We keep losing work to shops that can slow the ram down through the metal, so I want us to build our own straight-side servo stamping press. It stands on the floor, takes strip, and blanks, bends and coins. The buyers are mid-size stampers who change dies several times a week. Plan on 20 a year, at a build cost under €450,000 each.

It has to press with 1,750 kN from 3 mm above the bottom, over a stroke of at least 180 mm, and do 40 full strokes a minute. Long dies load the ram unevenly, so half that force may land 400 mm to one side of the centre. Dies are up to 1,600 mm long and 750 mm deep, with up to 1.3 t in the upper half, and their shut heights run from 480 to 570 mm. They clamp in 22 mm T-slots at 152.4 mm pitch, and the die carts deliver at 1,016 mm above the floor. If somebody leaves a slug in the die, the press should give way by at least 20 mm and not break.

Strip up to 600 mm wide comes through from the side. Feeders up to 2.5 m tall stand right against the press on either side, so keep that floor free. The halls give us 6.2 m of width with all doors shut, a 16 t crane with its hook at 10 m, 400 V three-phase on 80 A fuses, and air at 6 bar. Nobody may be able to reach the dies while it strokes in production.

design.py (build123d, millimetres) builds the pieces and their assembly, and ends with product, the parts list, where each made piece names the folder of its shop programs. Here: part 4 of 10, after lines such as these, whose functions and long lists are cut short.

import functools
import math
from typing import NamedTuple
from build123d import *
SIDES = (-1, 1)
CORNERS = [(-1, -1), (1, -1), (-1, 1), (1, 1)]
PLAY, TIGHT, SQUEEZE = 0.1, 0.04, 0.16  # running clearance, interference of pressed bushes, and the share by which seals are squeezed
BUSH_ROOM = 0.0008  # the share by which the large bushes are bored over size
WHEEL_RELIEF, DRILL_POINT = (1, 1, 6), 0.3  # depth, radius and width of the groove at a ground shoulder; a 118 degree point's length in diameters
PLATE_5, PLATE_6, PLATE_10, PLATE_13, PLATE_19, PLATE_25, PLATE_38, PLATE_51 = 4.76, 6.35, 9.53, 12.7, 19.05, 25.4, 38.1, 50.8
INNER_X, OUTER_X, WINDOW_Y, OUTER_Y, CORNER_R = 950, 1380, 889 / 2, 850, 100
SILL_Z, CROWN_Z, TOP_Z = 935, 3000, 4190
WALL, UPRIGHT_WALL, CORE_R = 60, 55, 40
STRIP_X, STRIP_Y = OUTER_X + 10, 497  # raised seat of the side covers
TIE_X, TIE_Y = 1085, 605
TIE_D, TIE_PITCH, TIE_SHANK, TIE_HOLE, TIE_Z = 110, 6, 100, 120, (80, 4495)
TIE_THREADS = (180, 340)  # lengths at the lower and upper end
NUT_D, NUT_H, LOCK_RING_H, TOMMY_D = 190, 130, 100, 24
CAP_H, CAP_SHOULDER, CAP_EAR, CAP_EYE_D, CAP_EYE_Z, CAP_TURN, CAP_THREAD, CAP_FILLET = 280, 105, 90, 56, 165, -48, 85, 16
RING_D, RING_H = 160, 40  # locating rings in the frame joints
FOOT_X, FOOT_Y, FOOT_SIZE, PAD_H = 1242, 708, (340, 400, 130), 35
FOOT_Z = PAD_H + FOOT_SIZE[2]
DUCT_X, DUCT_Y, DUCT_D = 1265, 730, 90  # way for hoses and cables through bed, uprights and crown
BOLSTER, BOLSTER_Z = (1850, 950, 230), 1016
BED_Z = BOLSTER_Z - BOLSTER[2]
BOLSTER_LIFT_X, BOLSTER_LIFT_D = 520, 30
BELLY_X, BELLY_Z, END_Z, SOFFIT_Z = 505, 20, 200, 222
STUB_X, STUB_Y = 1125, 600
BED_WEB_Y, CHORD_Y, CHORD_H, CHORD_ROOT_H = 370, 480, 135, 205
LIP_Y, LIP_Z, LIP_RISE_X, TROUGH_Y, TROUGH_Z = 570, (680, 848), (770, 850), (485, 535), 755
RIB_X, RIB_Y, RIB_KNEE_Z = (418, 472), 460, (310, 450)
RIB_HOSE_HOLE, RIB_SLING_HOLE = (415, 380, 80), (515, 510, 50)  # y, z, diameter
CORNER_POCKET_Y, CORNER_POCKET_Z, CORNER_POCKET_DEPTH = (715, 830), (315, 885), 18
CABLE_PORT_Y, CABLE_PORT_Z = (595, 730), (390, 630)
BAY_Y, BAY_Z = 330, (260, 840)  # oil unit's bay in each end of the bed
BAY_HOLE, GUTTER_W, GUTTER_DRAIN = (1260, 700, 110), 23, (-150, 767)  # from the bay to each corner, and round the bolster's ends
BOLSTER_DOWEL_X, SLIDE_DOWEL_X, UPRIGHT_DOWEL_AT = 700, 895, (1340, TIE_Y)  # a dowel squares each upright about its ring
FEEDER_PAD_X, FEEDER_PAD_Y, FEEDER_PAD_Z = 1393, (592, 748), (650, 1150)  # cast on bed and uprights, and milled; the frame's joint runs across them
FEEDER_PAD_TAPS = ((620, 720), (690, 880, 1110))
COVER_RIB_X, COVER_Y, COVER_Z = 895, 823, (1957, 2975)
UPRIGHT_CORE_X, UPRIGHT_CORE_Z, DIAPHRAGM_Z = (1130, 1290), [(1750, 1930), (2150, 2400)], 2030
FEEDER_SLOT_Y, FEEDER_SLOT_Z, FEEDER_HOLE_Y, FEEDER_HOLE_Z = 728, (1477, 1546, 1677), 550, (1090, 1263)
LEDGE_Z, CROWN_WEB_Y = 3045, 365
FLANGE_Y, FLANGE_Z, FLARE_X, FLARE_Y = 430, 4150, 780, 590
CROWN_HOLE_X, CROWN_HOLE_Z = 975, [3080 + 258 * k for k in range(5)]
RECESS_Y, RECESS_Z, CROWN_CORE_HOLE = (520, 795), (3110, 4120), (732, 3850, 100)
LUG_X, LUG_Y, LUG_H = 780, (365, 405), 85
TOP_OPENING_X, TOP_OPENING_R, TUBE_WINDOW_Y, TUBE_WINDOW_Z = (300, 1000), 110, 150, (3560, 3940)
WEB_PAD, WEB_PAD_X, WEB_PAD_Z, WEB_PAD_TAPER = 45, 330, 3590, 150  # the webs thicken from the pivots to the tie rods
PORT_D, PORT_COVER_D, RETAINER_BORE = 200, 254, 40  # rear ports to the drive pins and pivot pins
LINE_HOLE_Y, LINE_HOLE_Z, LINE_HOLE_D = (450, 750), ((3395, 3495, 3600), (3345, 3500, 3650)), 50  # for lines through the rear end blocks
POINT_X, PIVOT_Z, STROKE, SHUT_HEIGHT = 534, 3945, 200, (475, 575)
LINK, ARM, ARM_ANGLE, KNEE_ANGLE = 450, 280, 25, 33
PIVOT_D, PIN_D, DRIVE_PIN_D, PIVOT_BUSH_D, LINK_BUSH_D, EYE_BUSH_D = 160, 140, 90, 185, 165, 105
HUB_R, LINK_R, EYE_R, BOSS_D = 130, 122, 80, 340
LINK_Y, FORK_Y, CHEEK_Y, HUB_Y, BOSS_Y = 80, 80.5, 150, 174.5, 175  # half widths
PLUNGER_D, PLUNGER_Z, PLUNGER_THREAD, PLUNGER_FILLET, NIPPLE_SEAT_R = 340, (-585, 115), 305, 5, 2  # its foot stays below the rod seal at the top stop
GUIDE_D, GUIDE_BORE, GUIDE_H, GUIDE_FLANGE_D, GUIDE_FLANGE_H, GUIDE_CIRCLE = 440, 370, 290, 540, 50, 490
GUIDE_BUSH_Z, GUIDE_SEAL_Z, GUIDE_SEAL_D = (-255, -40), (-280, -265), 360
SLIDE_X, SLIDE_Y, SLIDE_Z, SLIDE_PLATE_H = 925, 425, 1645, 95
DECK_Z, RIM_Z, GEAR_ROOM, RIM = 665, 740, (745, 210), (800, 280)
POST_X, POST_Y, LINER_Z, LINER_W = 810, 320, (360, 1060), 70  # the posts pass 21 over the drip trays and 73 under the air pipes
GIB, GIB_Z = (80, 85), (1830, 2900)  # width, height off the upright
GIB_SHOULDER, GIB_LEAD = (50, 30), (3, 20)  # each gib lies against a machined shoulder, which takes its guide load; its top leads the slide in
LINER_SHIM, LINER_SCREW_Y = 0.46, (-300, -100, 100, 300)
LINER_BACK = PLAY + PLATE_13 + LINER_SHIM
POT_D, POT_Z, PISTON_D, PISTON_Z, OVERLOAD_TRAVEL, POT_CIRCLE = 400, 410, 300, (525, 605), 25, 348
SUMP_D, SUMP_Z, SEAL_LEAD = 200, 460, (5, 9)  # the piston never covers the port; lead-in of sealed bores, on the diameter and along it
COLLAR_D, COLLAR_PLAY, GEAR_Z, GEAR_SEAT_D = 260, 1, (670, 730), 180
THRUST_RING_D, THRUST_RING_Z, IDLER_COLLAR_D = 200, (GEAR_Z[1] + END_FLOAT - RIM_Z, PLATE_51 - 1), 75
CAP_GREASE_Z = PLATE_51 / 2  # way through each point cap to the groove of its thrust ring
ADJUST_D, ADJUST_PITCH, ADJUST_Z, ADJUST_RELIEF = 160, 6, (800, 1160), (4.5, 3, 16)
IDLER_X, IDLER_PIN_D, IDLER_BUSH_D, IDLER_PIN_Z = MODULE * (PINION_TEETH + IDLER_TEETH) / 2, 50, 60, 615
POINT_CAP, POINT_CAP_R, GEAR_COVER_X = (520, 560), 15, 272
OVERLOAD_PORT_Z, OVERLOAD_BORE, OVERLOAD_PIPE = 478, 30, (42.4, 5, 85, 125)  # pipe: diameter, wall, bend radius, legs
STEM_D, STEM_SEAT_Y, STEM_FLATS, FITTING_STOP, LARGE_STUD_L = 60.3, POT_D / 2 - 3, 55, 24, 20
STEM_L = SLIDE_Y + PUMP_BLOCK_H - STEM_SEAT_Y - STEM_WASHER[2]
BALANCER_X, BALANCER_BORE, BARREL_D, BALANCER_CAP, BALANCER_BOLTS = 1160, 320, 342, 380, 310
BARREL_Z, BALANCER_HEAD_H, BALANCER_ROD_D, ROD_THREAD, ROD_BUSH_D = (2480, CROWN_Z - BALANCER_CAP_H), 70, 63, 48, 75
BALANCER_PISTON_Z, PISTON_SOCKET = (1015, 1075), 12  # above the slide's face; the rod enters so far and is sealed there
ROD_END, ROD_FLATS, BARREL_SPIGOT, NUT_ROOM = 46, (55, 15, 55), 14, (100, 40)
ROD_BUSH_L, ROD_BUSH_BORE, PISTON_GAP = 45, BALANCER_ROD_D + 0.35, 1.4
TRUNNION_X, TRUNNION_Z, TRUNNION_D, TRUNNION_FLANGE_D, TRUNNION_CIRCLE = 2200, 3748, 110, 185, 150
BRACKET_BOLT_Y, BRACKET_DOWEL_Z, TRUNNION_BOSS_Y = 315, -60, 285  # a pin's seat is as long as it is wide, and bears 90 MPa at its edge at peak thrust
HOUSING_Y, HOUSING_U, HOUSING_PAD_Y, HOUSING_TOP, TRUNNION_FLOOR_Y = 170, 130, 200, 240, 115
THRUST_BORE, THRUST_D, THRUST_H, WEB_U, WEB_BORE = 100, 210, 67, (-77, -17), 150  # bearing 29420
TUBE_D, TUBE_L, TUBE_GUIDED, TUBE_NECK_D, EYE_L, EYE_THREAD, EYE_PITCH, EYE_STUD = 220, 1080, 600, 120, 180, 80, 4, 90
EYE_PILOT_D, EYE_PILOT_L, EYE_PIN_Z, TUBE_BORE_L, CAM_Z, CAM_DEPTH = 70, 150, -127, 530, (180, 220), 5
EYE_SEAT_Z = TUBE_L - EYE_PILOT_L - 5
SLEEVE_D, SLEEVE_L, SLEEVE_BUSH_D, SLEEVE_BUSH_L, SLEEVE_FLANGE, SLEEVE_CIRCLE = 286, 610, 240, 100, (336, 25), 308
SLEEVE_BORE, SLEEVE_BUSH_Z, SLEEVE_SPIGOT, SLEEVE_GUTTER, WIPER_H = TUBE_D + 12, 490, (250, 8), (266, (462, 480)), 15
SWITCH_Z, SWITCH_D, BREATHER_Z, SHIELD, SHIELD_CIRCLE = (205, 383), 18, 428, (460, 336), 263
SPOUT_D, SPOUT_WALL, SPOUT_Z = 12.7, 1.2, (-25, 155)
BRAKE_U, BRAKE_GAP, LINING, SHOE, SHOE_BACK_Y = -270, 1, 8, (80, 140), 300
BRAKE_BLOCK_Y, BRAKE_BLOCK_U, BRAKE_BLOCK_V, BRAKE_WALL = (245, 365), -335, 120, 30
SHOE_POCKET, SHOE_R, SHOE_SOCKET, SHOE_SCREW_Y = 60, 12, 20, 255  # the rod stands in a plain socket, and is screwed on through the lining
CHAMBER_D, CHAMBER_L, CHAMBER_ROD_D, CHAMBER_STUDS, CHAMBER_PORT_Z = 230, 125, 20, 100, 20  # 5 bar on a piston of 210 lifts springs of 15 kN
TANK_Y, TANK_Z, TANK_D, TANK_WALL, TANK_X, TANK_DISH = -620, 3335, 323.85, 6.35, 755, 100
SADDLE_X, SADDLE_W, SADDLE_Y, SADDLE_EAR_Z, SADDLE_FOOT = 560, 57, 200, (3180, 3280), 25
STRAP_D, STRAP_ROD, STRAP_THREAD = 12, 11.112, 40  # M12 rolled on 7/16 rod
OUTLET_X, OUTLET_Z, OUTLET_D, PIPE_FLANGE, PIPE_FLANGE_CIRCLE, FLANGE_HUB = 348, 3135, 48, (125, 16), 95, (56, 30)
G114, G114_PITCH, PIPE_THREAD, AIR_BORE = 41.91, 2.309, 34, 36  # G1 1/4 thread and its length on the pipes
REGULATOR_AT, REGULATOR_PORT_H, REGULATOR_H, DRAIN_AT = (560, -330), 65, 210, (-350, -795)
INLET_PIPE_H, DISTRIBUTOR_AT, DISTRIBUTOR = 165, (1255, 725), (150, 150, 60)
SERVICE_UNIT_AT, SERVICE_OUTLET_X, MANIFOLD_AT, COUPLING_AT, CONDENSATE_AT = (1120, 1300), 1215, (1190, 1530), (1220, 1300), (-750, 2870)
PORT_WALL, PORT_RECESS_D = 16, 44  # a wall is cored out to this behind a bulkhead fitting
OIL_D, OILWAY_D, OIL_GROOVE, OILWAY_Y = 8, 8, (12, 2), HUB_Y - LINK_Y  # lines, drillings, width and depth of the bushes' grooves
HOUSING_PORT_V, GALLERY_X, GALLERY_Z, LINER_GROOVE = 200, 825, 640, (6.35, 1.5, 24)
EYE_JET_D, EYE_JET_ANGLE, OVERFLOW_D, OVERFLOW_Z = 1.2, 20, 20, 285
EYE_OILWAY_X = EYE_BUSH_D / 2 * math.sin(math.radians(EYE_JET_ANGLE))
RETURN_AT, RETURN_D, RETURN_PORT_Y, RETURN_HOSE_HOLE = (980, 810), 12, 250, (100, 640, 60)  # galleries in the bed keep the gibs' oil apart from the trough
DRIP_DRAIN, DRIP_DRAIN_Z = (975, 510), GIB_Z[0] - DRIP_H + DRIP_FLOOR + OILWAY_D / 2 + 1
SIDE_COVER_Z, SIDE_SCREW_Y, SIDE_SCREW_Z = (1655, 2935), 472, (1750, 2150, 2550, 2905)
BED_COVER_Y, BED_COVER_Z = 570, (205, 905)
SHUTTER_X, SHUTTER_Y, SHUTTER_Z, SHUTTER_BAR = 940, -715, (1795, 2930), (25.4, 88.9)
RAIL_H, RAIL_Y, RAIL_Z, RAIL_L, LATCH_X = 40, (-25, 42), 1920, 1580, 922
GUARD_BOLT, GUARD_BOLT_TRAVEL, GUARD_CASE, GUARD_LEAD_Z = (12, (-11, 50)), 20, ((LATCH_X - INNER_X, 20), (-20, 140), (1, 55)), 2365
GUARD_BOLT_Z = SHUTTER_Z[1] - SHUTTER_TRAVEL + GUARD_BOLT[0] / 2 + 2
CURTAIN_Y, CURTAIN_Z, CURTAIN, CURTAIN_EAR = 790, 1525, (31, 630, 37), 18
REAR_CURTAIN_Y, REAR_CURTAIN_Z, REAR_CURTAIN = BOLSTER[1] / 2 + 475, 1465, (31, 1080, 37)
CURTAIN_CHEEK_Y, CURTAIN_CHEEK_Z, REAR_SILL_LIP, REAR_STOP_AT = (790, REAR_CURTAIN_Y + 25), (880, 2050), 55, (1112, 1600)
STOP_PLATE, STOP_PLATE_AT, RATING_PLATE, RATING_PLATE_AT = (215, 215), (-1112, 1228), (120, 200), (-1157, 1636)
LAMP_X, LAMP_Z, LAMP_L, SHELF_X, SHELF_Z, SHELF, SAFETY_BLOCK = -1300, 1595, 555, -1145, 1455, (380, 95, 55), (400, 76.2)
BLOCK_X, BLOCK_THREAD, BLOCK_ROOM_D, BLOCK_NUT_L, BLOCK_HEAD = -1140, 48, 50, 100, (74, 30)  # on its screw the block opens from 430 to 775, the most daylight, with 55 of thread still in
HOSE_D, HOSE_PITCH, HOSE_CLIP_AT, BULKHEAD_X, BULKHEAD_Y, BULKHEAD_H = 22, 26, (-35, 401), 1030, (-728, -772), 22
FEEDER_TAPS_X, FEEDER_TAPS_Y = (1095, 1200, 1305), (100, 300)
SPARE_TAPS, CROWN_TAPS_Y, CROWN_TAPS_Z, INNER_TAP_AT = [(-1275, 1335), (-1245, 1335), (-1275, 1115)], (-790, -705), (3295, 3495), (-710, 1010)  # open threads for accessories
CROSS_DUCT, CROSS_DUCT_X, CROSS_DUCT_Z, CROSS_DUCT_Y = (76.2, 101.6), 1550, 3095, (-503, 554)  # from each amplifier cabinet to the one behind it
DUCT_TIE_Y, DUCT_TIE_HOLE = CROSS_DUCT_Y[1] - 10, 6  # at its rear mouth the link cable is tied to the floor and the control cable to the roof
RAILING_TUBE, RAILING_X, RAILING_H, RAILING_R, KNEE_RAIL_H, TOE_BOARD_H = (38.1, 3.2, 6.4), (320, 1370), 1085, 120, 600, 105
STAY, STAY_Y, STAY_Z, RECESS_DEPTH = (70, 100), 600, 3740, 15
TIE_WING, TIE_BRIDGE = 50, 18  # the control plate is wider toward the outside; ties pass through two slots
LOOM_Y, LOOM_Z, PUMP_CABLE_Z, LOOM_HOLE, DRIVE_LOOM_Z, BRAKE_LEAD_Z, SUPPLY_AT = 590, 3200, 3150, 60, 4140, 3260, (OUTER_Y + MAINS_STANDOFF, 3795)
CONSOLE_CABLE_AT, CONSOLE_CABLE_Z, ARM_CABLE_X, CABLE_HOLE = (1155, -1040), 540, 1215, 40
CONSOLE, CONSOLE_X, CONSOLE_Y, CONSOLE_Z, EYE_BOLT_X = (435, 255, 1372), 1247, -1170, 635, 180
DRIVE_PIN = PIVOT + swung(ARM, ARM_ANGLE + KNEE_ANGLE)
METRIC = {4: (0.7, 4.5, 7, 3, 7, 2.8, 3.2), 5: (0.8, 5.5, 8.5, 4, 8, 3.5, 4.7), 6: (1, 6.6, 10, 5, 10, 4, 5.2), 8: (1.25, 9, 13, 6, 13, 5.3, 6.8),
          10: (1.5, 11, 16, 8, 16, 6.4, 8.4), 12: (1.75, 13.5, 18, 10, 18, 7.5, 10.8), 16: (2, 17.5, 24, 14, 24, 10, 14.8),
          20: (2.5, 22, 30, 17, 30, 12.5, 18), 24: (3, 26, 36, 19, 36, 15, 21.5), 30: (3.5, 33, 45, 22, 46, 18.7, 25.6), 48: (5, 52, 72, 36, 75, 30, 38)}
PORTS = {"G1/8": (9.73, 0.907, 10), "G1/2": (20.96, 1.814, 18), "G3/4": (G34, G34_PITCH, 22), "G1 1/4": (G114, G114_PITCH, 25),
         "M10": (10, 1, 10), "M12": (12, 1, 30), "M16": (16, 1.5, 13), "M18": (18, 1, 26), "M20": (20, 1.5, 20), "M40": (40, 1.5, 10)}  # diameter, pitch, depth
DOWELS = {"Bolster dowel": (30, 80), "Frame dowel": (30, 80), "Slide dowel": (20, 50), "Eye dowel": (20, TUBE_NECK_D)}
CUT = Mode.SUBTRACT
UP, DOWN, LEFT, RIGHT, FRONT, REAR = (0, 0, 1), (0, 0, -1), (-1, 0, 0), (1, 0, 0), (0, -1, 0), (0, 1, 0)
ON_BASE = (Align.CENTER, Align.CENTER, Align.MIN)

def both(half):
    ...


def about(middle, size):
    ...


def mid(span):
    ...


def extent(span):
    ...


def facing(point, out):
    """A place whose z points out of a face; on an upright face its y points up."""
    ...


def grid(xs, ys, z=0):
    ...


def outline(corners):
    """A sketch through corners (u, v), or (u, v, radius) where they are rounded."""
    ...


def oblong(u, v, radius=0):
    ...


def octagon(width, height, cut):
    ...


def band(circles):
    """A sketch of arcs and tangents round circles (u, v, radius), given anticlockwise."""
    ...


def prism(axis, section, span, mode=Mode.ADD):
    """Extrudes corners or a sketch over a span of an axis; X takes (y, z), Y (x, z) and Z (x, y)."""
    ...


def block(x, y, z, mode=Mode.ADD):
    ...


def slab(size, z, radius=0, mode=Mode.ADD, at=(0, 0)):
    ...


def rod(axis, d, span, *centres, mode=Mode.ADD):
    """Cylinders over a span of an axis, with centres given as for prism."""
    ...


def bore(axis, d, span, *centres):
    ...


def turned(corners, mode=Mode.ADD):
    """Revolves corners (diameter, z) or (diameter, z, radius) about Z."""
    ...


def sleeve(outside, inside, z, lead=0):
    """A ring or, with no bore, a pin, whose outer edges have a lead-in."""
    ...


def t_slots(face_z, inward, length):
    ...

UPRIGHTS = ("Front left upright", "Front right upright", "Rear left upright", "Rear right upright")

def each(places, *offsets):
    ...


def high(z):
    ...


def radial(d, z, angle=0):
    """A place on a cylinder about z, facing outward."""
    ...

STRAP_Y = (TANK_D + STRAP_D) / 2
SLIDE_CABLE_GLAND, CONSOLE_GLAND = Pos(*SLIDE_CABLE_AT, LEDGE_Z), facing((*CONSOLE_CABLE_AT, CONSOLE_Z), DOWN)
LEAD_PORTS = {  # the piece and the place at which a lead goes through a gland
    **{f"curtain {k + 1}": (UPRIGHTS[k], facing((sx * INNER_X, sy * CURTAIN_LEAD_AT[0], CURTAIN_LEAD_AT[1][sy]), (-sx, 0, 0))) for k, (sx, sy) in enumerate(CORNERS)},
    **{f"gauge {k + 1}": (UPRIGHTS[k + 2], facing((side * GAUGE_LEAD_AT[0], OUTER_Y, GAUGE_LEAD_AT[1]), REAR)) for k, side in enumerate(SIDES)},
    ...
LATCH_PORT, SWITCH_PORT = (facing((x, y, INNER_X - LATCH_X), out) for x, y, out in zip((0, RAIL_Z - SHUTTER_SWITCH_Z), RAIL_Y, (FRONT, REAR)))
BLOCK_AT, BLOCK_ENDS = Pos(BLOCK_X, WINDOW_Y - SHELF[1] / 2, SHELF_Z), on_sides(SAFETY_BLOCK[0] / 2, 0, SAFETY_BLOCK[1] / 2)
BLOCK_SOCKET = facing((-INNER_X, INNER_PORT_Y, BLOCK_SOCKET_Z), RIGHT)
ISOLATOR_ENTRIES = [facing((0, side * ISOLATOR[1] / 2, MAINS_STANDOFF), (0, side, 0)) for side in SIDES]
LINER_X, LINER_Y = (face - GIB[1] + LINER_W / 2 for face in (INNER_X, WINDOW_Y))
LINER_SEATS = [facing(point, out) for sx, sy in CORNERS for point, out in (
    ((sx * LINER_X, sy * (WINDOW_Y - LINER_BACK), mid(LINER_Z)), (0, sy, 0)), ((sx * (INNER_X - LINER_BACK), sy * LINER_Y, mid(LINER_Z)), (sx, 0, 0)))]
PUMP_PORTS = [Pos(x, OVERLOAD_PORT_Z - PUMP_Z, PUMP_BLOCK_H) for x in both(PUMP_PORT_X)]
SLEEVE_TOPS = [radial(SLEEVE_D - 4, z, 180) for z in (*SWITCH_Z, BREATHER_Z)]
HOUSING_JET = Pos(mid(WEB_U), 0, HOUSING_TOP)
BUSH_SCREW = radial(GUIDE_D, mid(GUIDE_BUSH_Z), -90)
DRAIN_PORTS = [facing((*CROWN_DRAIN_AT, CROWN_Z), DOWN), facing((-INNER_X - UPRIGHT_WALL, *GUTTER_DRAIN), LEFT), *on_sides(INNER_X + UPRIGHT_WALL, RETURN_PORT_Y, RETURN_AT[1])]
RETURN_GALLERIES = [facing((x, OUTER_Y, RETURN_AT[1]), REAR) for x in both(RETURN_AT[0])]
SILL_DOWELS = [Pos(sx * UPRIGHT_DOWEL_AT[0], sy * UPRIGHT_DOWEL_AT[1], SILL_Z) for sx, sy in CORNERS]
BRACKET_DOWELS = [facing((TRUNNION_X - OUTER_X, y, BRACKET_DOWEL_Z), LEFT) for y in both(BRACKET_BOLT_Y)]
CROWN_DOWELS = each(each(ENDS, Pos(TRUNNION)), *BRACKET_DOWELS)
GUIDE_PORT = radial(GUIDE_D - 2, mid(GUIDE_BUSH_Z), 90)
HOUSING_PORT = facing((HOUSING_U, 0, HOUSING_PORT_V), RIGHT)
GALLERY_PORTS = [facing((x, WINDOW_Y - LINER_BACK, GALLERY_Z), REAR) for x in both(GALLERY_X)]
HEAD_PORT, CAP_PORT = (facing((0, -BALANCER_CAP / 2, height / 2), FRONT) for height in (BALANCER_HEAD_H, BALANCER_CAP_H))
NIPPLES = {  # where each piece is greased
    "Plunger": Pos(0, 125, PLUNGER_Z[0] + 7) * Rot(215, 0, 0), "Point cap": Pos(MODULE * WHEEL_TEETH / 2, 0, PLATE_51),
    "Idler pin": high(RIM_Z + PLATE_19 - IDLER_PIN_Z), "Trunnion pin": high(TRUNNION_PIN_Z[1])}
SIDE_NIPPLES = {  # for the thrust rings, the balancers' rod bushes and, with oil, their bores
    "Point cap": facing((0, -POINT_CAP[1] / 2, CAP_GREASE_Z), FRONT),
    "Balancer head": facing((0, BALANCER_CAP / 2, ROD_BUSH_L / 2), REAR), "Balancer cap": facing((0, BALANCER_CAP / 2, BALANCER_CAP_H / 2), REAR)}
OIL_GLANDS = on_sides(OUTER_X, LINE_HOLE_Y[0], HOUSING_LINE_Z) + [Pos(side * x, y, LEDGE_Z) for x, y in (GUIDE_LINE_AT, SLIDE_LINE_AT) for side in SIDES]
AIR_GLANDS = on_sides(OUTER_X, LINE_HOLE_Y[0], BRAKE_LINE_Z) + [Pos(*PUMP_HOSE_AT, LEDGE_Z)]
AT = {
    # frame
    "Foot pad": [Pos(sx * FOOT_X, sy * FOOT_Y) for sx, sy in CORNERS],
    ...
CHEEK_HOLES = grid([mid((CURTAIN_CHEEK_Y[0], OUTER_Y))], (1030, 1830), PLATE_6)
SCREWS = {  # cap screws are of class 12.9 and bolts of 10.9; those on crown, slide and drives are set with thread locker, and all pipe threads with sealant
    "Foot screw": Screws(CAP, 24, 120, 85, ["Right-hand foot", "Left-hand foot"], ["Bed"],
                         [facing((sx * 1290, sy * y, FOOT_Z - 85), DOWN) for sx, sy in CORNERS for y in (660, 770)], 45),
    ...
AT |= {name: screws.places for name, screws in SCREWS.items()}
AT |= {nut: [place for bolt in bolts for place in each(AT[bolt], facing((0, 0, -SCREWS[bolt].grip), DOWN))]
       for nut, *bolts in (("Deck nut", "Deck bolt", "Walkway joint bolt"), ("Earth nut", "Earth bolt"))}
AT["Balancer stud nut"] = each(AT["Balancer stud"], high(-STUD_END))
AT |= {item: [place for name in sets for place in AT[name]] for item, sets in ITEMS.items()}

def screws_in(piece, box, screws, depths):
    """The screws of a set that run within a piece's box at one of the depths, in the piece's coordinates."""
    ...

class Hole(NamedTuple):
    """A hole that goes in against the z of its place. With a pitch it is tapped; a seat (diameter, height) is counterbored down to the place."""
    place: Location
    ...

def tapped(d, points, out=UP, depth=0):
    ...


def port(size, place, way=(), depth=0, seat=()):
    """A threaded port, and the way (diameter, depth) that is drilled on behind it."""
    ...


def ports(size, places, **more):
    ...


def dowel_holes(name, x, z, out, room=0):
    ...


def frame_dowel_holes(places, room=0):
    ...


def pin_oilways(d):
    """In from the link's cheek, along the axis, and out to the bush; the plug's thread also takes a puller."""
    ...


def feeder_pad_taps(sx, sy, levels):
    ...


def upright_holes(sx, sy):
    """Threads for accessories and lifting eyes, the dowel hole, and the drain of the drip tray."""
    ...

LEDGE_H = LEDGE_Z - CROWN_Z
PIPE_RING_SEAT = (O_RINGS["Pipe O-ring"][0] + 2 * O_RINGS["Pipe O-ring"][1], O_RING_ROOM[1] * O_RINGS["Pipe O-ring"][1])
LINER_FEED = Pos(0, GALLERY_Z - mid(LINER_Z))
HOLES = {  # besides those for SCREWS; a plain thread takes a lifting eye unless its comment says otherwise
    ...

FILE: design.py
    "Bed": [*tapped(16, [(sx * x, sy * y, z) for sx, sy in CORNERS for x, y, z in grid(FEEDER_TAPS_X, FEEDER_TAPS_Y, SILL_Z)]),  # for strip guides
            *[hole for corner in CORNERS for hole in feeder_pad_taps(*corner, FEEDER_PAD_TAPS[1][:2])],
            *dowel_holes("Bolster dowel", BOLSTER_DOWEL_X, BED_Z, UP), *ports("G3/4", AT["Bulkhead fitting"][:2], depth=PORT_WALL),
            *port("G3/4", DRAIN_PORTS[1], (18, UPRIGHT_WALL + GUTTER_W / 2)), *frame_dowel_holes(SILL_DOWELS),
            *ports("G3/4", DRAIN_PORTS[2:], way=(18, 32), depth=18), *[Hole(Pos(sx * DRIP_DRAIN[0], sy * DRIP_DRAIN[1], SILL_Z), 16, SILL_Z - RETURN_AT[1] + 8) for sx, sy in CORNERS],
            *[hole for mouth in RETURN_GALLERIES for hole in (Hole(mouth, 16, 24, METRIC[16][0]), Hole(mouth, RETURN_D, OUTER_Y + DRIP_DRAIN[1] + 10))]],
    "Bolster": [*[hole for side in SIDES for hole in tapped(BOLSTER_LIFT_D, grid(both(BOLSTER_LIFT_X), [side * BOLSTER[1] / 2], BOLSTER[2] / 2), (0, side, 0))],
                *dowel_holes("Bolster dowel", BOLSTER_DOWEL_X, 0, DOWN, 5)],
    **{name: upright_holes(*corner) for name, corner in zip(UPRIGHTS, CORNERS)},
    "Crown": [*[hole for sx, sy in CORNERS for hole in tapped(16, [(sx * CROWN_HOLE_X, sy * OUTER_Y, z) for z in CROWN_HOLE_Z], (0, sy, 0))],  # for front and rear sheets
              *ports("G3/4", AT["Bulkhead fitting"][2:], depth=PORT_WALL), *port("G3/4", DRAIN_PORTS[0], (22, WALL)), *frame_dowel_holes(CROWN_DOWELS),
              *port("M20", LEAD_PORTS["tank valve"][1], (18, TIE_X - WALL / 2 - INNER_X + 5)),
              *[hole for z in CROWN_TAPS_Z for hole in tapped(10, grid([INNER_X], CROWN_TAPS_Y, z), LEFT)],
              *ports("M20", [SLIDE_CABLE_GLAND] + OIL_GLANDS[2:] + AIR_GLANDS[2:], way=(18, LEDGE_H)), *ports("M20", OIL_GLANDS[:2] + AIR_GLANDS[:2], way=(18, WALL))],
    "Tie rod": tapped(30, [(0, 0, extent(TIE_Z))]),
    "Tie nut": [Hole(radial(NUT_D, NUT_H / 2 + 15, angle), TOMMY_D, 22) for angle in range(0, 360, 60)],
    "Gib": tapped(12, [(0, extent(GIB_Z) / 2, GIB[1] / 2)], REAR),
    "Plunger guide": [*port("G1/8", GUIDE_PORT, (OILWAY_D, 36), seat=(18, 1)), Hole(BUSH_SCREW, 12, 36, METRIC[12][0])],
    "Guide bush": [Hole(radial(GUIDE_BORE + 1, extent(GUIDE_BUSH_Z) / 2, angle), d, depth) for angle, d, depth in ((90, OILWAY_D, 16), (-90, 13, 7))],
    "Plunger": [*tapped(20, grid([0], both(115), PLUNGER_Z[1]), depth=28), *port("M10", NIPPLES["Plunger"], (OILWAY_D, 95), seat=(20, 18))],
    "Triangular link": [Hole(Rot(0, angle, 0) * Pos(0, OILWAY_Y, HUB_R), OILWAY_D, HUB_R + reach) for angle, reach in ((0, LINK - PIN_D / 2 + 5), (ARM_ANGLE, ARM - DRIVE_PIN_D / 2 + 5))],
    "Lower link": [Hole(high(LINK + LINK_R), OILWAY_D, LINK + LINK_R - LINK_BUSH_D / 2 + 5)],
    "Pivot bush": [Hole(radial(PIVOT_BUSH_D + 1, 0, 90 + angle), OILWAY_D, 14) for angle in (0, ARM_ANGLE)],
    "Link bush": [Hole(radial(LINK_BUSH_D + 1, 0, -90), OILWAY_D, 14)],
    "Pivot pin": [*port("G1/8", high(CROWN_WEB_Y), (OILWAY_D, CROWN_WEB_Y + OILWAY_Y + 8)), *[Hole(radial(PIVOT_D, z), 10, PIVOT_D / 2 + 6) for z in both(OILWAY_Y)]],
    "Link pin": pin_oilways(PIN_D),
    "Drive pin": pin_oilways(DRIVE_PIN_D),
    "Slide": [*tapped(24, grid(both(870), both(375), LINER_Z[1])), *dowel_holes("Slide dowel", SLIDE_DOWEL_X, SLIDE_PLATE_H, DOWN),
              *ports("G1/8", GALLERY_PORTS, way=(OILWAY_D, WINDOW_Y + LINER_Y - 8)),
              *[Hole(seat * LINER_FEED, 6, depth - LINER_BACK) for seat, depth in zip(LINER_SEATS, (WINDOW_Y - LINER_Y + 4, INNER_X - GALLERY_X) * 4)]],
    "Slide plate": [*[hole for side in SIDES for hole in tapped(24, grid([side * SLIDE_X], both(250), SLIDE_PLATE_H / 2), (side, 0, 0))],
                    *dowel_holes("Slide dowel", SLIDE_DOWEL_X, SLIDE_PLATE_H, UP, 5)],
    "Slide liner": [Hole(LINER_FEED * high(PLATE_13), 2, PLATE_13)],  # meters the oil
    "Liner shim": [Hole(LINER_FEED * high(LINER_SHIM), 6.6, LINER_SHIM)],
    "Drip tray": [Hole(facing((*at, DRIP_DRAIN_Z - GIB_Z[0]), out), OILWAY_D, 10) for at, out in (((0, DRIP_DRAIN[1] - WINDOW_Y), RIGHT), ((DRIP_DRAIN[1] - WINDOW_Y, 0), REAR))],
    "Overload cylinder": port("G1 1/4", radial(2 * STEM_SEAT_Y, OVERLOAD_PORT_Z - POT_Z, 90), (OVERLOAD_BORE, STEM_SEAT_Y - SUMP_D / 2 + 5), seat=(STEM_D + 5, 3)),
    "Overload piston": tapped(12, [(0, 0, extent(PISTON_Z))]),
    "Overload stem": port("G1 1/4", high(STEM_L)),
    "Overload pump": ports("G1 1/4", PUMP_PORTS),
    "Adjusting screw": tapped(16, [(0, 0, ADJUST_Z[1] - PISTON_Z[1])]),
    "Adjusting wheel": tapped(12, grid([0], both(150), extent(GEAR_Z))),
    "Point cap": [*tapped(16, grid([0], both(170), PLATE_51)), *port("M10", NIPPLES["Point cap"], (6, PLATE_51)),
                  *port("M10", SIDE_NIPPLES["Point cap"], (OILWAY_D, (POINT_CAP[1] - THRUST_RING_D) / 2 + 2))],
    "Thrust ring": [Hole(radial(THRUST_RING_D + 1, CAP_GREASE_Z, -90), OILWAY_D, 12)],
    "Gear cover": tapped(12, grid([0], both(180), PLATE_19), depth=PLATE_19),
    "Idler pin": [*port("M10", NIPPLES["Idler pin"], (OILWAY_D, 60)), Hole(radial(IDLER_PIN_D, mid((GEAR_Z[0], RIM_Z)) - IDLER_PIN_Z), 5, IDLER_PIN_D / 2)],
    "Balancer cap": [*port("G1 1/4", CAP_PORT, (AIR_BORE, 90)), Hole(facing((0, -105, -BARREL_SPIGOT), DOWN), AIR_BORE + 4, BARREL_SPIGOT + 50),  # the piston breathes through these with under 0.1 bar
                     *port("M10", SIDE_NIPPLES["Balancer cap"], (OILWAY_D, 45)), Hole(facing((0, BALANCER_BORE / 2 - 10, -BARREL_SPIGOT), DOWN), 10, BARREL_SPIGOT + 36)],  # oil drops on the piston's rim
    "Balancer head": [Hole(HEAD_PORT * high(-PIPE_RING_SEAT[1]), AIR_BORE, 90, seat=PIPE_RING_SEAT), Hole(Pos(0, -105, BALANCER_HEAD_H + BARREL_SPIGOT), AIR_BORE + 4, BARREL_SPIGOT + 55),  # air
                      *port("M10", SIDE_NIPPLES["Balancer head"], (OILWAY_D, (BALANCER_CAP - ROD_BUSH_D) / 2 + 2))],
    "Balancer bush": [Hole(radial(ROD_BUSH_D + 1, ROD_BUSH_L / 2, 90), OILWAY_D, 8)],
    "Balancer piston": tapped(12, grid(both(100), [0], extent(BALANCER_PISTON_Z))),
    "Drive bracket": frame_dowel_holes(each(BRACKET_DOWELS, Rot(180, 0, 0)), 5),
    "Trunnion pin": [*port("M10", NIPPLES["Trunnion pin"], (OILWAY_D, 168)), Hole(radial(TRUNNION_D, mid((TRUNNION_FLOOR_Y, HOUSING_Y)) - TRUNNION_BOSS_Y, 90), 6, TRUNNION_D / 2)],
    "Bearing housing": [*port("G1/8", HOUSING_PORT, (OILWAY_D, HOUSING_U - mid(WEB_U) + 5)), Hole(HOUSING_JET, 8, 14, METRIC[8][0]),  # oil to the bearings
                        Hole(HOUSING_JET, 6, HOUSING_TOP - WEB_BORE / 2 + 1)],
    "Push tube": [Hole(radial(TUBE_NECK_D, TUBE_L + EYE_PIN_Z, 90), *DOWELS["Eye dowel"], reamed=True),
                  Hole(high(EYE_SEAT_Z), 10, EYE_SEAT_Z - TUBE_BORE_L + 5), *[Hole(radial(TUBE_D, OVERFLOW_Z, angle), OVERFLOW_D, 30) for angle in both(90)]],
    "Rod eye": [Hole(radial(EYE_PILOT_D, EYE_PIN_Z, 90), DOWELS["Eye dowel"][0], EYE_PILOT_D, reamed=True),
                Hole(facing((EYE_OILWAY_X, 0, -EYE_PILOT_L), DOWN), OILWAY_D, EYE_PILOT_L + EYE_L - DRIVE_PIN_D / 2)],
    "Eye bush": [Hole(radial(EYE_BUSH_D + 1, 0, 180 - EYE_JET_ANGLE), EYE_JET_D, 7)],
    "Guide sleeve": [*ports("M18", SLEEVE_TOPS[:2], seat=(30, 2)), *port("G3/4", SLEEVE_TOPS[2], depth=26, seat=(40, 2)),
                     Hole(Pos(SHIELD_CIRCLE / 2, 0, SLEEVE_L + SPOUT_Z[0]), 10, SLEEVE_L + SPOUT_Z[0] - SLEEVE_GUTTER[1][0] - 4, seat=(SPOUT_D + PLAY, -SPOUT_Z[0]))],
    "Brake shoe": [Hole(high(SHOE_BACK_Y), CHAMBER_ROD_D, SHOE_SOCKET)],  # for the actuator's rod
    "Brake bracket": [Hole(facing((0, 0, SHOE_POCKET), DOWN), CHAMBER_ROD_D + 4, extent(BRAKE_BLOCK_Y) - SHOE_POCKET)],
    "Tank saddle": [Hole(Pos(0, y, SADDLE_EAR_Z[1] - LEDGE_Z), STRAP_D + 0.5, extent(SADDLE_EAR_Z)) for y in both(STRAP_Y)],
    "Air distributor": port("G3/4", high(DISTRIBUTOR[2])),
    "Cross duct": [Hole(facing((x, DUCT_TIE_Y, side * CROSS_DUCT[1] / 2), (0, 0, side)), DUCT_TIE_HOLE, PLATE_5) for side in SIDES for x in both(TIE_BRIDGE / 2)],
    "Knee rail": [Hole(facing((0, 0, -RAILING_TUBE[0] / 2), DOWN), 5, RAILING_TUBE[1] + 1)],  # vents it while it is welded
    "Isolator case": ports("M40", ISOLATOR_ENTRIES),
    "Curtain cheek": [*[Hole(Pos(point), METRIC[8][1], PLATE_6) for point in CHEEK_HOLES],
                      *tapped(6, grid([REAR_CURTAIN_Y], about(REAR_CURTAIN_Z, REAR_CURTAIN[1] + 2 * CURTAIN_EAR), PLATE_6), depth=PLATE_6)],  # for the curtain, on either face
    "Safety block": [Hole(BLOCK_ENDS[1], BLOCK_ROOM_D, SAFETY_BLOCK[0] - BLOCK_NUT_L), Hole(BLOCK_ENDS[0], BLOCK_THREAD, BLOCK_NUT_L, METRIC[BLOCK_THREAD][0])],  # for its screw
    "Block screw": [Hole(radial(BLOCK_HEAD[0], BLOCK_HEAD[1] / 2), 12, BLOCK_HEAD[0])],  # for a tommy bar
    "Shutter rail": [*port("M16", LATCH_PORT), *port("M12", SWITCH_PORT), Hole(Pos(RAIL_Z - GUARD_BOLT_Z, 0) * LATCH_PORT, GUARD_BOLT[0] + 1, 14)],
    "Console floor": port("M20", AT["Console floor"][0].inverse() * CONSOLE_GLAND, depth=PLATE_6),
    "Console roof": tapped(10, grid(both(EYE_BOLT_X), [0], PLATE_6), depth=PLATE_6),
}
HOLES["Front right upright"] += port("G1/2", AT["Clamp coupling"][0], depth=PORT_WALL)
HOLES["Front right upright"] += tapped(12, [(INNER_X, SHUTTER_Y, BOLSTER_Z)], LEFT)  # a spare thread for die fittings
HOLES["Front left upright"] += tapped(8, [(x, -OUTER_Y, 1340) for x in about(-1270, 40)], FRONT)
for owner, mouth in [*[one for lead, one in LEAD_PORTS.items() if lead != "tank valve"], ("Rear left upright", BLOCK_SOCKET), ("Rear left upright", AT["Lamp socket"][0])]:
    if owner == "Left deck":
        HOLES[owner] = port("M20", AT[owner][0].inverse() * mouth, depth=PLATE_5)
    else:
        HOLES[owner] += port("M20", mouth, (18, WALL + 10))
DRILLED = {}  # all holes of each piece, in its own coordinates, once it is built


def screw_holes(piece, box):
    """The clearance holes, counterbores and tapped holes that SCREWS gives a piece."""
    for screws in SCREWS.values():
        pitch, clearance, head = METRIC[screws.d][:3]
        if piece in screws.through:
            seat = (head + (1 if screws.d < 8 else 2), screws.sink) if screws.sink else ()
            for place in screws_in(piece, box, screws, (1, screws.grip / 10, screws.grip - 1, screws.grip - 0.2)):
                yield Hole(place, clearance, screws.grip, seat=seat)
        if piece in screws.into:
            for place in screws_in(piece, box, screws, [screws.grip + 1]):
                yield Hole(place * high(-screws.grip), screws.d, screws.wall or screws.length - screws.grip + 3 * pitch, pitch)


def drill(builder, piece):
    DRILLED[piece] = [*screw_holes(piece, builder.part.bounding_box()), *HOLES.get(piece, [])]
    alike = {}
    for hole in DRILLED[piece]:
        alike.setdefault((hole.d, hole.depth, hole.seat), []).append(hole.place)
    for (d, depth, seat), places in alike.items():
        with Locations(*places):
            bore("Z", d, (-depth, 0))
            if seat:
                bore("Z", seat[0], (0, seat[1]))


def drill_points(piece):
    """The cones in which the bolt threads of a hardened piece end."""
    for hole in DRILLED[piece]:
        if hole.d in METRIC and hole.pitch == METRIC[hole.d][0]:
            with Locations(hole.place * facing((0, 0, DRILL_POINT * hole.pitch - hole.depth), DOWN)):
                Cone(hole.d / 2, 0, DRILL_POINT * hole.d, align=ON_BASE, mode=CUT)


def drilled(blank, name):
    with BuildPart() as piece:
        add(blank)
        drill(piece, name)
    return piece.part


# ---------------------------------------------------------------- frame

COLUMN = [(INNER_X, WINDOW_Y), (OUTER_X, WINDOW_Y), (OUTER_X, OUTER_Y, CORNER_R), (INNER_X, OUTER_Y)]
COLUMN_CORE_X = (INNER_X + UPRIGHT_WALL, OUTER_X - UPRIGHT_WALL)
COLUMN_CORE = oblong(COLUMN_CORE_X, (WINDOW_Y + UPRIGHT_WALL, OUTER_Y - UPRIGHT_WALL), CORNER_R - UPRIGHT_WALL)
TIE = (TIE_X, TIE_Y)
LAMP_SOCKET_THREAD = PORTS["M20"][0]


def cove(u, v, du, dv, radius):
    """Corners of the fillet that fills an inside corner at (u, v), which opens toward du and dv."""
    leg = radius + 1
    return [(u - du, v - dv), (u + du * leg, v - dv), (u + du * leg, v), (u, v, radius), (u, v + dv * leg), (u - du, v + dv * leg)]


def make_foot_pad():
    with BuildPart() as pad:
        slab((FOOT_SIZE[0] - 8, FOOT_SIZE[1] - 8), (0, PAD_H), 15)
    return pad.part


def foot_casting(hand):
    with BuildPart() as casting:
        prism("Z", octagon(*FOOT_SIZE[:2], 18), (0, FOOT_SIZE[2]))
        chamfer(casting.edges().group_by(Axis.Z)[-1], 6)
        bore("Z", NUT_D + 24, (30, FOOT_SIZE[2]), (TIE_X - FOOT_X, TIE_Y - FOOT_Y))  # room for the tie nut
        pry_slot = band([(0, 35, 11), (0, 62, 11)])
        prism("X", pry_slot, about(FOOT_SIZE[0] / 2, 80), CUT)
        prism("Y", pry_slot, about(FOOT_SIZE[1] / 2, 80), CUT)
        if hand < 0:
            mirror(about=Plane.YZ, mode=Mode.REPLACE)
    return casting.part


def make_right_hand_foot():
    return drilled(foot_casting(1), "Right-hand foot")


def make_left_hand_foot():
    return drilled(foot_casting(-1), "Left-hand foot")


def bed_casting():
    belly = [(0, BELLY_Z), (BELLY_X, BELLY_Z), (INNER_X, END_Z)]
    under_top = BED_Z - WALL
    with BuildPart() as bed:
        # one quarter: corner member, end box and fish-bellied beam
        prism("Z", COLUMN, (SOFFIT_Z, SILL_Z))
        prism("Z", [(STUB_X, STUB_Y), (OUTER_X, STUB_Y), COLUMN[2], (STUB_X, OUTER_Y)], (FOOT_Z, SOFFIT_Z))
        block((INNER_X, OUTER_X), (0, CHORD_Y), (END_Z, SILL_Z))
        prism("Y", [*belly, (INNER_X, BED_Z), (0, BED_Z)], (0, BED_WEB_Y))
        loft([Plane.XZ.offset(-y) * outline([*belly, *[(x, z + h) for x, z in belly[::-1]]]) for y, h in ((BED_WEB_Y, CHORD_ROOT_H), (CHORD_Y, CHORD_H))], ruled=True)
        # oil trough and its lip, which sweeps up into the corner
        prism("X", [(BED_WEB_Y, LIP_Z[0] - 70), (RIB_Y - 20, LIP_Z[0], 40), (LIP_Y, LIP_Z[0]), (LIP_Y, LIP_Z[1]), (TROUGH_Y[1], LIP_Z[1]),
                    (TROUGH_Y[1], TROUGH_Z, 15), (TROUGH_Y[0], TROUGH_Z, 15), (TROUGH_Y[0], BED_Z), (BED_WEB_Y, BED_Z)], (0, INNER_X))
        prism("Y", [(LIP_RISE_X[0], LIP_Z[1]), (INNER_X, LIP_Z[1]), (INNER_X, SILL_Z), (LIP_RISE_X[1], SILL_Z)], (TROUGH_Y[1], LIP_Y))
        prism("Z", cove(INNER_X, LIP_Y, -1, 1, 95), (LIP_Z[0], SILL_Z))
        prism("Z", cove(INNER_X, BED_WEB_Y, -1, 1, 100), (END_Z + 60, LIP_Z[0] + 10))
        # ribs
        prism("X", [(BED_WEB_Y, 100), (RIB_Y, 100), (RIB_Y, RIB_KNEE_Z[0], 60), (LIP_Y, RIB_KNEE_Z[1], 60), (LIP_Y, LIP_Z[0]), (BED_WEB_Y, LIP_Z[0])], RIB_X)
        for x, way in zip(RIB_X, SIDES):
            prism("Y", cove(x, LIP_Z[0], way, -1, 45), (BED_WEB_Y, LIP_Y))
        prism("Y", [(RIB_X[1], 250), (INNER_X, 530), (INNER_X, 590), (RIB_X[1], 310)], (BED_WEB_Y, BED_WEB_Y + 20))
        for y, z, d in (RIB_HOSE_HOLE, RIB_SLING_HOLE):
            bore("X", d, RIB_X, (y, z))
        # seat of the bed cover and the window's sill
        block((OUTER_X, STRIP_X), (0, BED_COVER_Y), (SOFFIT_Z, BED_COVER_Z[1]))
        block((OUTER_X, STRIP_X), (0, STRIP_Y), (BED_COVER_Z[1], SILL_Z))
        block((OUTER_X, FEEDER_PAD_X), FEEDER_PAD_Y, (FEEDER_PAD_Z[0], SILL_Z))
        # cores
        for bay in ((WALL / 2, RIB_X[0]), (RIB_X[1], INNER_X)):
            prism("Z", oblong(bay, both(BED_WEB_Y - WALL), CORE_R), (0, under_top), CUT)
        prism("Z", oblong(COLUMN_CORE_X, both(WINDOW_Y), CORE_R), (BAY_Z[0], SILL_Z - WALL), CUT)
        prism("X", oblong(both(BAY_Y), BAY_Z, CORE_R), (COLUMN_CORE_X[1], STRIP_X), CUT)
        prism("Z", COLUMN_CORE, (SOFFIT_Z + WALL, SILL_Z - WALL), CUT)
        rod("Z", TIE_HOLE + 100, (SOFFIT_Z, SILL_Z), TIE)
        block((INNER_X, TIE_X), (WINDOW_Y, TIE_Y), (SOFFIT_Z, SILL_Z))
        prism("X", oblong(CABLE_PORT_Y, CABLE_PORT_Z, 25), (COLUMN_CORE_X[1] - 1, OUTER_X), CUT)
        prism("X", oblong(CORNER_POCKET_Y, CORNER_POCKET_Z, 30), (INNER_X, INNER_X + CORNER_POCKET_DEPTH), CUT)
        bore("Z", DUCT_D, (SILL_Z - WALL, SILL_Z), (DUCT_X, DUCT_Y))
        bore("Y", BAY_HOLE[2], (WINDOW_Y - CORE_R, WINDOW_Y + 2 * UPRIGHT_WALL), BAY_HOLE)
        prism("Y", oblong((INNER_X - GUTTER_W, INNER_X), (TROUGH_Z, BED_Z + 20), 10), both(mid(TROUGH_Y)), CUT)
        # tie rod seat
        bore("Z", TIE_HOLE, (0, SILL_Z), TIE)
        bore("Z", NUT_D + 24, (0, SOFFIT_Z), TIE)
        mirror(about=Plane.YZ)
        mirror(about=Plane.XZ)
        prism("Z", band([(BULKHEAD_X, y, PORT_RECESS_D / 2) for y in BULKHEAD_Y]), (SOFFIT_Z + PORT_WALL, SOFFIT_Z + 2 * WALL), CUT)
        bore("Y", CABLE_HOLE, (-OUTER_Y, 2 * UPRIGHT_WALL - OUTER_Y), (CONSOLE_CABLE_AT[0], CONSOLE_CABLE_Z))
        bore("X", RETURN_HOSE_HOLE[2], both(COLUMN_CORE_X[0]), RETURN_HOSE_HOLE)
    return bed.part


def make_bed():
    with BuildPart() as bed:
        add(bed_casting())
        for sx, sy in CORNERS:
            bore("Z", RING_D, about(SILL_Z, RING_H), (sx * TIE_X, sy * TIE_Y))
        drill(bed, "Bed")
    return bed.part


BOLSTER_OUTLINE = octagon(*BOLSTER[:2], 5)


def make_bolster():
    with BuildPart() as bolster:
        prism("Z", BOLSTER_OUTLINE, (0, BOLSTER[2]))
        t_slots(BOLSTER[2], -1, BOLSTER[1])
        drill(bolster, "Bolster")
    return bolster.part

@functools.cache
def column_casting():
    with BuildPart() as casting:
        prism("Z", COLUMN, (SILL_Z, CROWN_Z))
        block((OUTER_X, STRIP_X), (WINDOW_Y, STRIP_Y), (SILL_Z, SIDE_COVER_Z[1]))
        block((OUTER_X, FEEDER_PAD_X), FEEDER_PAD_Y, (SILL_Z, FEEDER_PAD_Z[1]))
        block((COVER_RIB_X, INNER_X), (COVER_Y - 25, COVER_Y), COVER_Z)
        block((INNER_X - GIB_SHOULDER[1], INNER_X), (WINDOW_Y + GIB[0], WINDOW_Y + GIB[0] + GIB_SHOULDER[0]), GIB_Z)
        block((INNER_X + GIB[0], INNER_X + GIB[0] + GIB_SHOULDER[0]), (WINDOW_Y - GIB_SHOULDER[1], WINDOW_Y), GIB_Z)
        diaphragm = about(DIAPHRAGM_Z, 50)
        for room in ((SILL_Z + WALL, diaphragm[0]), (diaphragm[1], CROWN_Z - WALL)):
            prism("Z", COLUMN_CORE, room, CUT)
        for z in UPRIGHT_CORE_Z:
            prism("Y", oblong(UPRIGHT_CORE_X, z, 60), (WINDOW_Y, WINDOW_Y + 2 * UPRIGHT_WALL), CUT)
        for z in FEEDER_SLOT_Z:
            prism("X", band([(FEEDER_SLOT_Y, end, 14) for end in about(z, 24)]), (COLUMN_CORE_X[1] - 1, OUTER_X), CUT)
        bore("X", 30, (OUTER_X - 45, OUTER_X), *grid([FEEDER_HOLE_Y], FEEDER_HOLE_Z))
        bore("Z", TIE_HOLE, (SILL_Z, CROWN_Z), TIE)
        bore("Z", DUCT_D, (SILL_Z, CROWN_Z), (DUCT_X, DUCT_Y))
    return casting.part


def upright_casting(name):
    sx, sy = CORNERS[UPRIGHTS.index(name)]
    with BuildPart() as column:
        add(column_casting())
        if sx < 0:
            mirror(about=Plane.YZ, mode=Mode.REPLACE)
        if sy < 0:
            mirror(about=Plane.XZ, mode=Mode.REPLACE)
        if name == "Front left upright":
            bore("Y", 120, (-OUTER_Y, 2 * UPRIGHT_WALL - OUTER_Y), STOP_PLATE_AT)  # room for the stop button's contacts
            bore("X", 40, (-INNER_X - 2 * UPRIGHT_WALL, -INNER_X), CONDENSATE_AT)
        if name == "Front right upright":
            bore("Y", PORT_RECESS_D, (-WINDOW_Y - 2 * UPRIGHT_WALL, -WINDOW_Y - PORT_WALL), COUPLING_AT)
        if name == "Rear right upright":
            bore("Y", 110, (OUTER_Y - 2 * UPRIGHT_WALL, OUTER_Y), (SERVICE_OUTLET_X, SERVICE_UNIT_AT[1]))
            bore("Y", 40, (WINDOW_Y, WINDOW_Y + 2 * UPRIGHT_WALL), MANIFOLD_AT)
            bore("Y", 120, (OUTER_Y - 2 * UPRIGHT_WALL, OUTER_Y), REAR_STOP_AT)
    return column.part


def upright(name):
    sx, sy = CORNERS[UPRIGHTS.index(name)]
    with BuildPart() as column:
        add(upright_casting(name))
        for z in (SILL_Z, CROWN_Z):
            bore("Z", RING_D, about(z, RING_H), (sx * TIE_X, sy * TIE_Y))
        drill(column, name)
    return column.part


def make_front_left_upright():
    return upright("Front left upright")


def make_front_right_upright():
    return upright("Front right upright")


def make_rear_left_upright():
    return upright("Rear left upright")


def make_rear_right_upright():
    return upright("Rear right upright")


def crown_casting():
    room_z, room_x, room_y = (CROWN_Z + WALL, TOP_Z - WALL), OUTER_X - WALL, CROWN_WEB_Y - WALL
    with BuildPart() as crown:
        # one quarter: ledge, box beam, end block and top flange
        block((0, OUTER_X), (0, OUTER_Y), (CROWN_Z, LEDGE_Z))
        block((OUTER_X, OUTER_X + 12), (STRIP_Y, OUTER_Y), (CROWN_Z, LEDGE_Z))
        block((0, INNER_X), (0, CROWN_WEB_Y), (LEDGE_Z, TOP_Z))
        prism("Z", [(INNER_X, 0), (OUTER_X, 0), (OUTER_X, OUTER_Y, 12), (INNER_X, OUTER_Y)], (LEDGE_Z, TOP_Z))
        prism("Z", [(0, 0), (INNER_X, 0), (INNER_X, FLARE_Y), (FLARE_X, FLANGE_Y, 80), (0, FLANGE_Y)], (FLANGE_Z, TOP_Z))
        prism("X", cove(CROWN_WEB_Y, FLANGE_Z, 1, -1, 45), (0, INNER_X))
        prism("Z", cove(INNER_X, CROWN_WEB_Y, -1, 1, 45), (LEDGE_Z, FLANGE_Z))
        prism("X", oblong(RECESS_Y, RECESS_Z, CORE_R), (OUTER_X - RECESS_DEPTH, OUTER_X), CUT)
        prism("Y", [(LUG_X - 115, TOP_Z), (LUG_X + 115, TOP_Z), (LUG_X, TOP_Z + 2 * LUG_H, 55)], LUG_Y)
        bore("Y", 50, LUG_Y, (LUG_X, TOP_Z + 60))
        # cores and bosses
        prism("Y", oblong((WALL / 2, room_x), room_z, CORE_R), (0, room_y), CUT)
        prism("Z", oblong((INNER_X + WALL, room_x), (CROWN_WEB_Y, OUTER_Y - WALL), CORE_R), room_z, CUT)
        rod("Z", TIE_HOLE + 100, room_z, TIE)
        prism("Z", [(INNER_X, room_y), (TIE_X - WALL / 2, room_y), (TIE_X - WALL / 2, TIE_Y), (INNER_X, TIE_Y)], room_z)
        loft([Plane.XZ.offset(pad - room_y) * outline(oblong((WEB_PAD_X - spread, TIE_X - WALL / 2), (WEB_PAD_Z - spread, TOP_Z)))
              for pad, spread in ((0, WEB_PAD_TAPER), (WEB_PAD, 0))], ruled=True)
        bore("X", CROWN_CORE_HOLE[2], (room_x - CORE_R, OUTER_X), CROWN_CORE_HOLE)
        bore("Y", 160, (room_y, CROWN_WEB_Y), *grid([mid((TIE_X, room_x))], (3300, 3850)))
        bore("X", 300, both(WALL), (0, mid(room_z)))
        rod("Y", BOSS_D, (BOSS_Y, room_y), (POINT_X, PIVOT_Z))
        block(about(POINT_X, BOSS_D), (BOSS_Y, room_y), (PIVOT_Z, room_z[1]))
        # seats and openings
        bore("Y", PIVOT_D, (0, CROWN_WEB_Y), (POINT_X, PIVOT_Z))
        bore("Z", GUIDE_D, (CROWN_Z, room_z[0]), (POINT_X, 0))
        prism("Z", oblong(TOP_OPENING_X, both(BOSS_Y), TOP_OPENING_R), (room_z[1], TOP_Z), CUT)
        prism("X", oblong(both(TUBE_WINDOW_Y), TUBE_WINDOW_Z, 100), (room_x, OUTER_X), CUT)
        bore("Z", TIE_HOLE, (CROWN_Z, TOP_Z), TIE)
        bore("Z", DUCT_D, (CROWN_Z, room_z[0]), (DUCT_X, DUCT_Y))
        prism("X", band([(LOOM_Y, z, LOOM_HOLE / 2) for z in (PUMP_CABLE_Z, LOOM_Z)]), (room_x, OUTER_X), CUT)
        prism("X", oblong(both(40), (room_z[0], room_z[0] + 60), 15), both(WALL / 2 + CORE_R), CUT)  # lets the oil through to the drain
        mirror(about=Plane.YZ)
        mirror(about=Plane.XZ)
        bore("Y", PORT_D, (room_y - WEB_PAD, CROWN_WEB_Y), *grid(both(DRIVE_PIN.X), [DRIVE_PIN.Z]))
        bore("Z", 60, (CROWN_Z, LEDGE_Z), *grid(both(OUTLET_X), [TANK_Y]))
        bore("Z", 120, (room_z[1], TOP_Z), DISTRIBUTOR_AT)
        bore("Z", PORT_RECESS_D, (CROWN_Z, LEDGE_Z - PORT_WALL), DRAIN_AT)
        for side in SIDES:
            for y, levels in zip(LINE_HOLE_Y, LINE_HOLE_Z):
                bore("X", LINE_HOLE_D, (side * INNER_X, side * (TIE_X - WALL / 2)), *grid([y], levels))
    return crown.part


def make_crown():
    with BuildPart() as crown:
        add(crown_casting())
        bore("Z", RING_D, about(CROWN_Z, RING_H), *grid(both(TIE_X), both(TIE_Y)))
        drill(crown, "Crown")
    return crown.part


def ring(outside, inside, z, lead=0):
    with BuildPart() as piece:
        sleeve(outside, inside, z, lead)
    return piece.part


def oil_groove(inside, z):
    bore("Z", inside + 2 * OIL_GROOVE[1], about(z, OIL_GROOVE[0]))


def running_bore(d):
    """The bore of a loose bush that, once pressed in, clears its shaft by a thousandth of the diameter."""
    return d + round(BUSH_ROOM * d, 2)


def bush(name, outside, inside, z, lead):
    with BuildPart() as piece:
        sleeve(outside, inside, z, lead)
        oil_groove(inside, mid(z))
        drill(piece, name)
    return piece.part


def rod_seal(groove_d, rod_d, z):
    return ring(groove_d, rod_d - SQUEEZE * (groove_d - rod_d), z)


def plate(name, size, thickness, radius=0):
    with BuildPart() as piece:
        slab(size, (0, thickness), radius)
        drill(piece, name)
    return piece.part


def make_locating_ring():
    return ring(RING_D - PLAY, TIE_HOLE, both(RING_H / 2 - PLAY), 3)


TIE_L = extent(TIE_Z)
TIE_OUTLINE = [(TIE_SHANK, 0), (TIE_D, 5), (TIE_D, TIE_THREADS[0]), (TIE_SHANK, TIE_THREADS[0] + 20), (TIE_SHANK, TIE_L - TIE_THREADS[1] - 20),
               (TIE_D, TIE_L - TIE_THREADS[1]), (TIE_D, TIE_L - 5), (TIE_SHANK, TIE_L)]


def make_tie_rod():
    """Stretched by 3 to 1,200 kN (153 MPa), which keeps the frame's joints shut at the rated force.
    Crown and bed then bear 44 and 32 MPa of tension at most, an eighth of what their ductile iron yields at, and the bed sags 0.11 in 1000."""
    with BuildPart() as tie_rod:
        turned([(0, 0), *TIE_OUTLINE, (0, TIE_L)])
        drill(tie_rod, "Tie rod")
    return tie_rod.part


def make_tie_nut():
    return drilled(ring(NUT_D, TIE_D, (0, NUT_H), 3), "Tie nut")


def make_tie_lock_ring():
    return ring(NUT_D, TIE_D, (0, LOCK_RING_H), 3)


CAP_ROUND = (CAP_H - NUT_D / 2 - 2, NUT_D / 2 + 1)  # height of its centre, radius
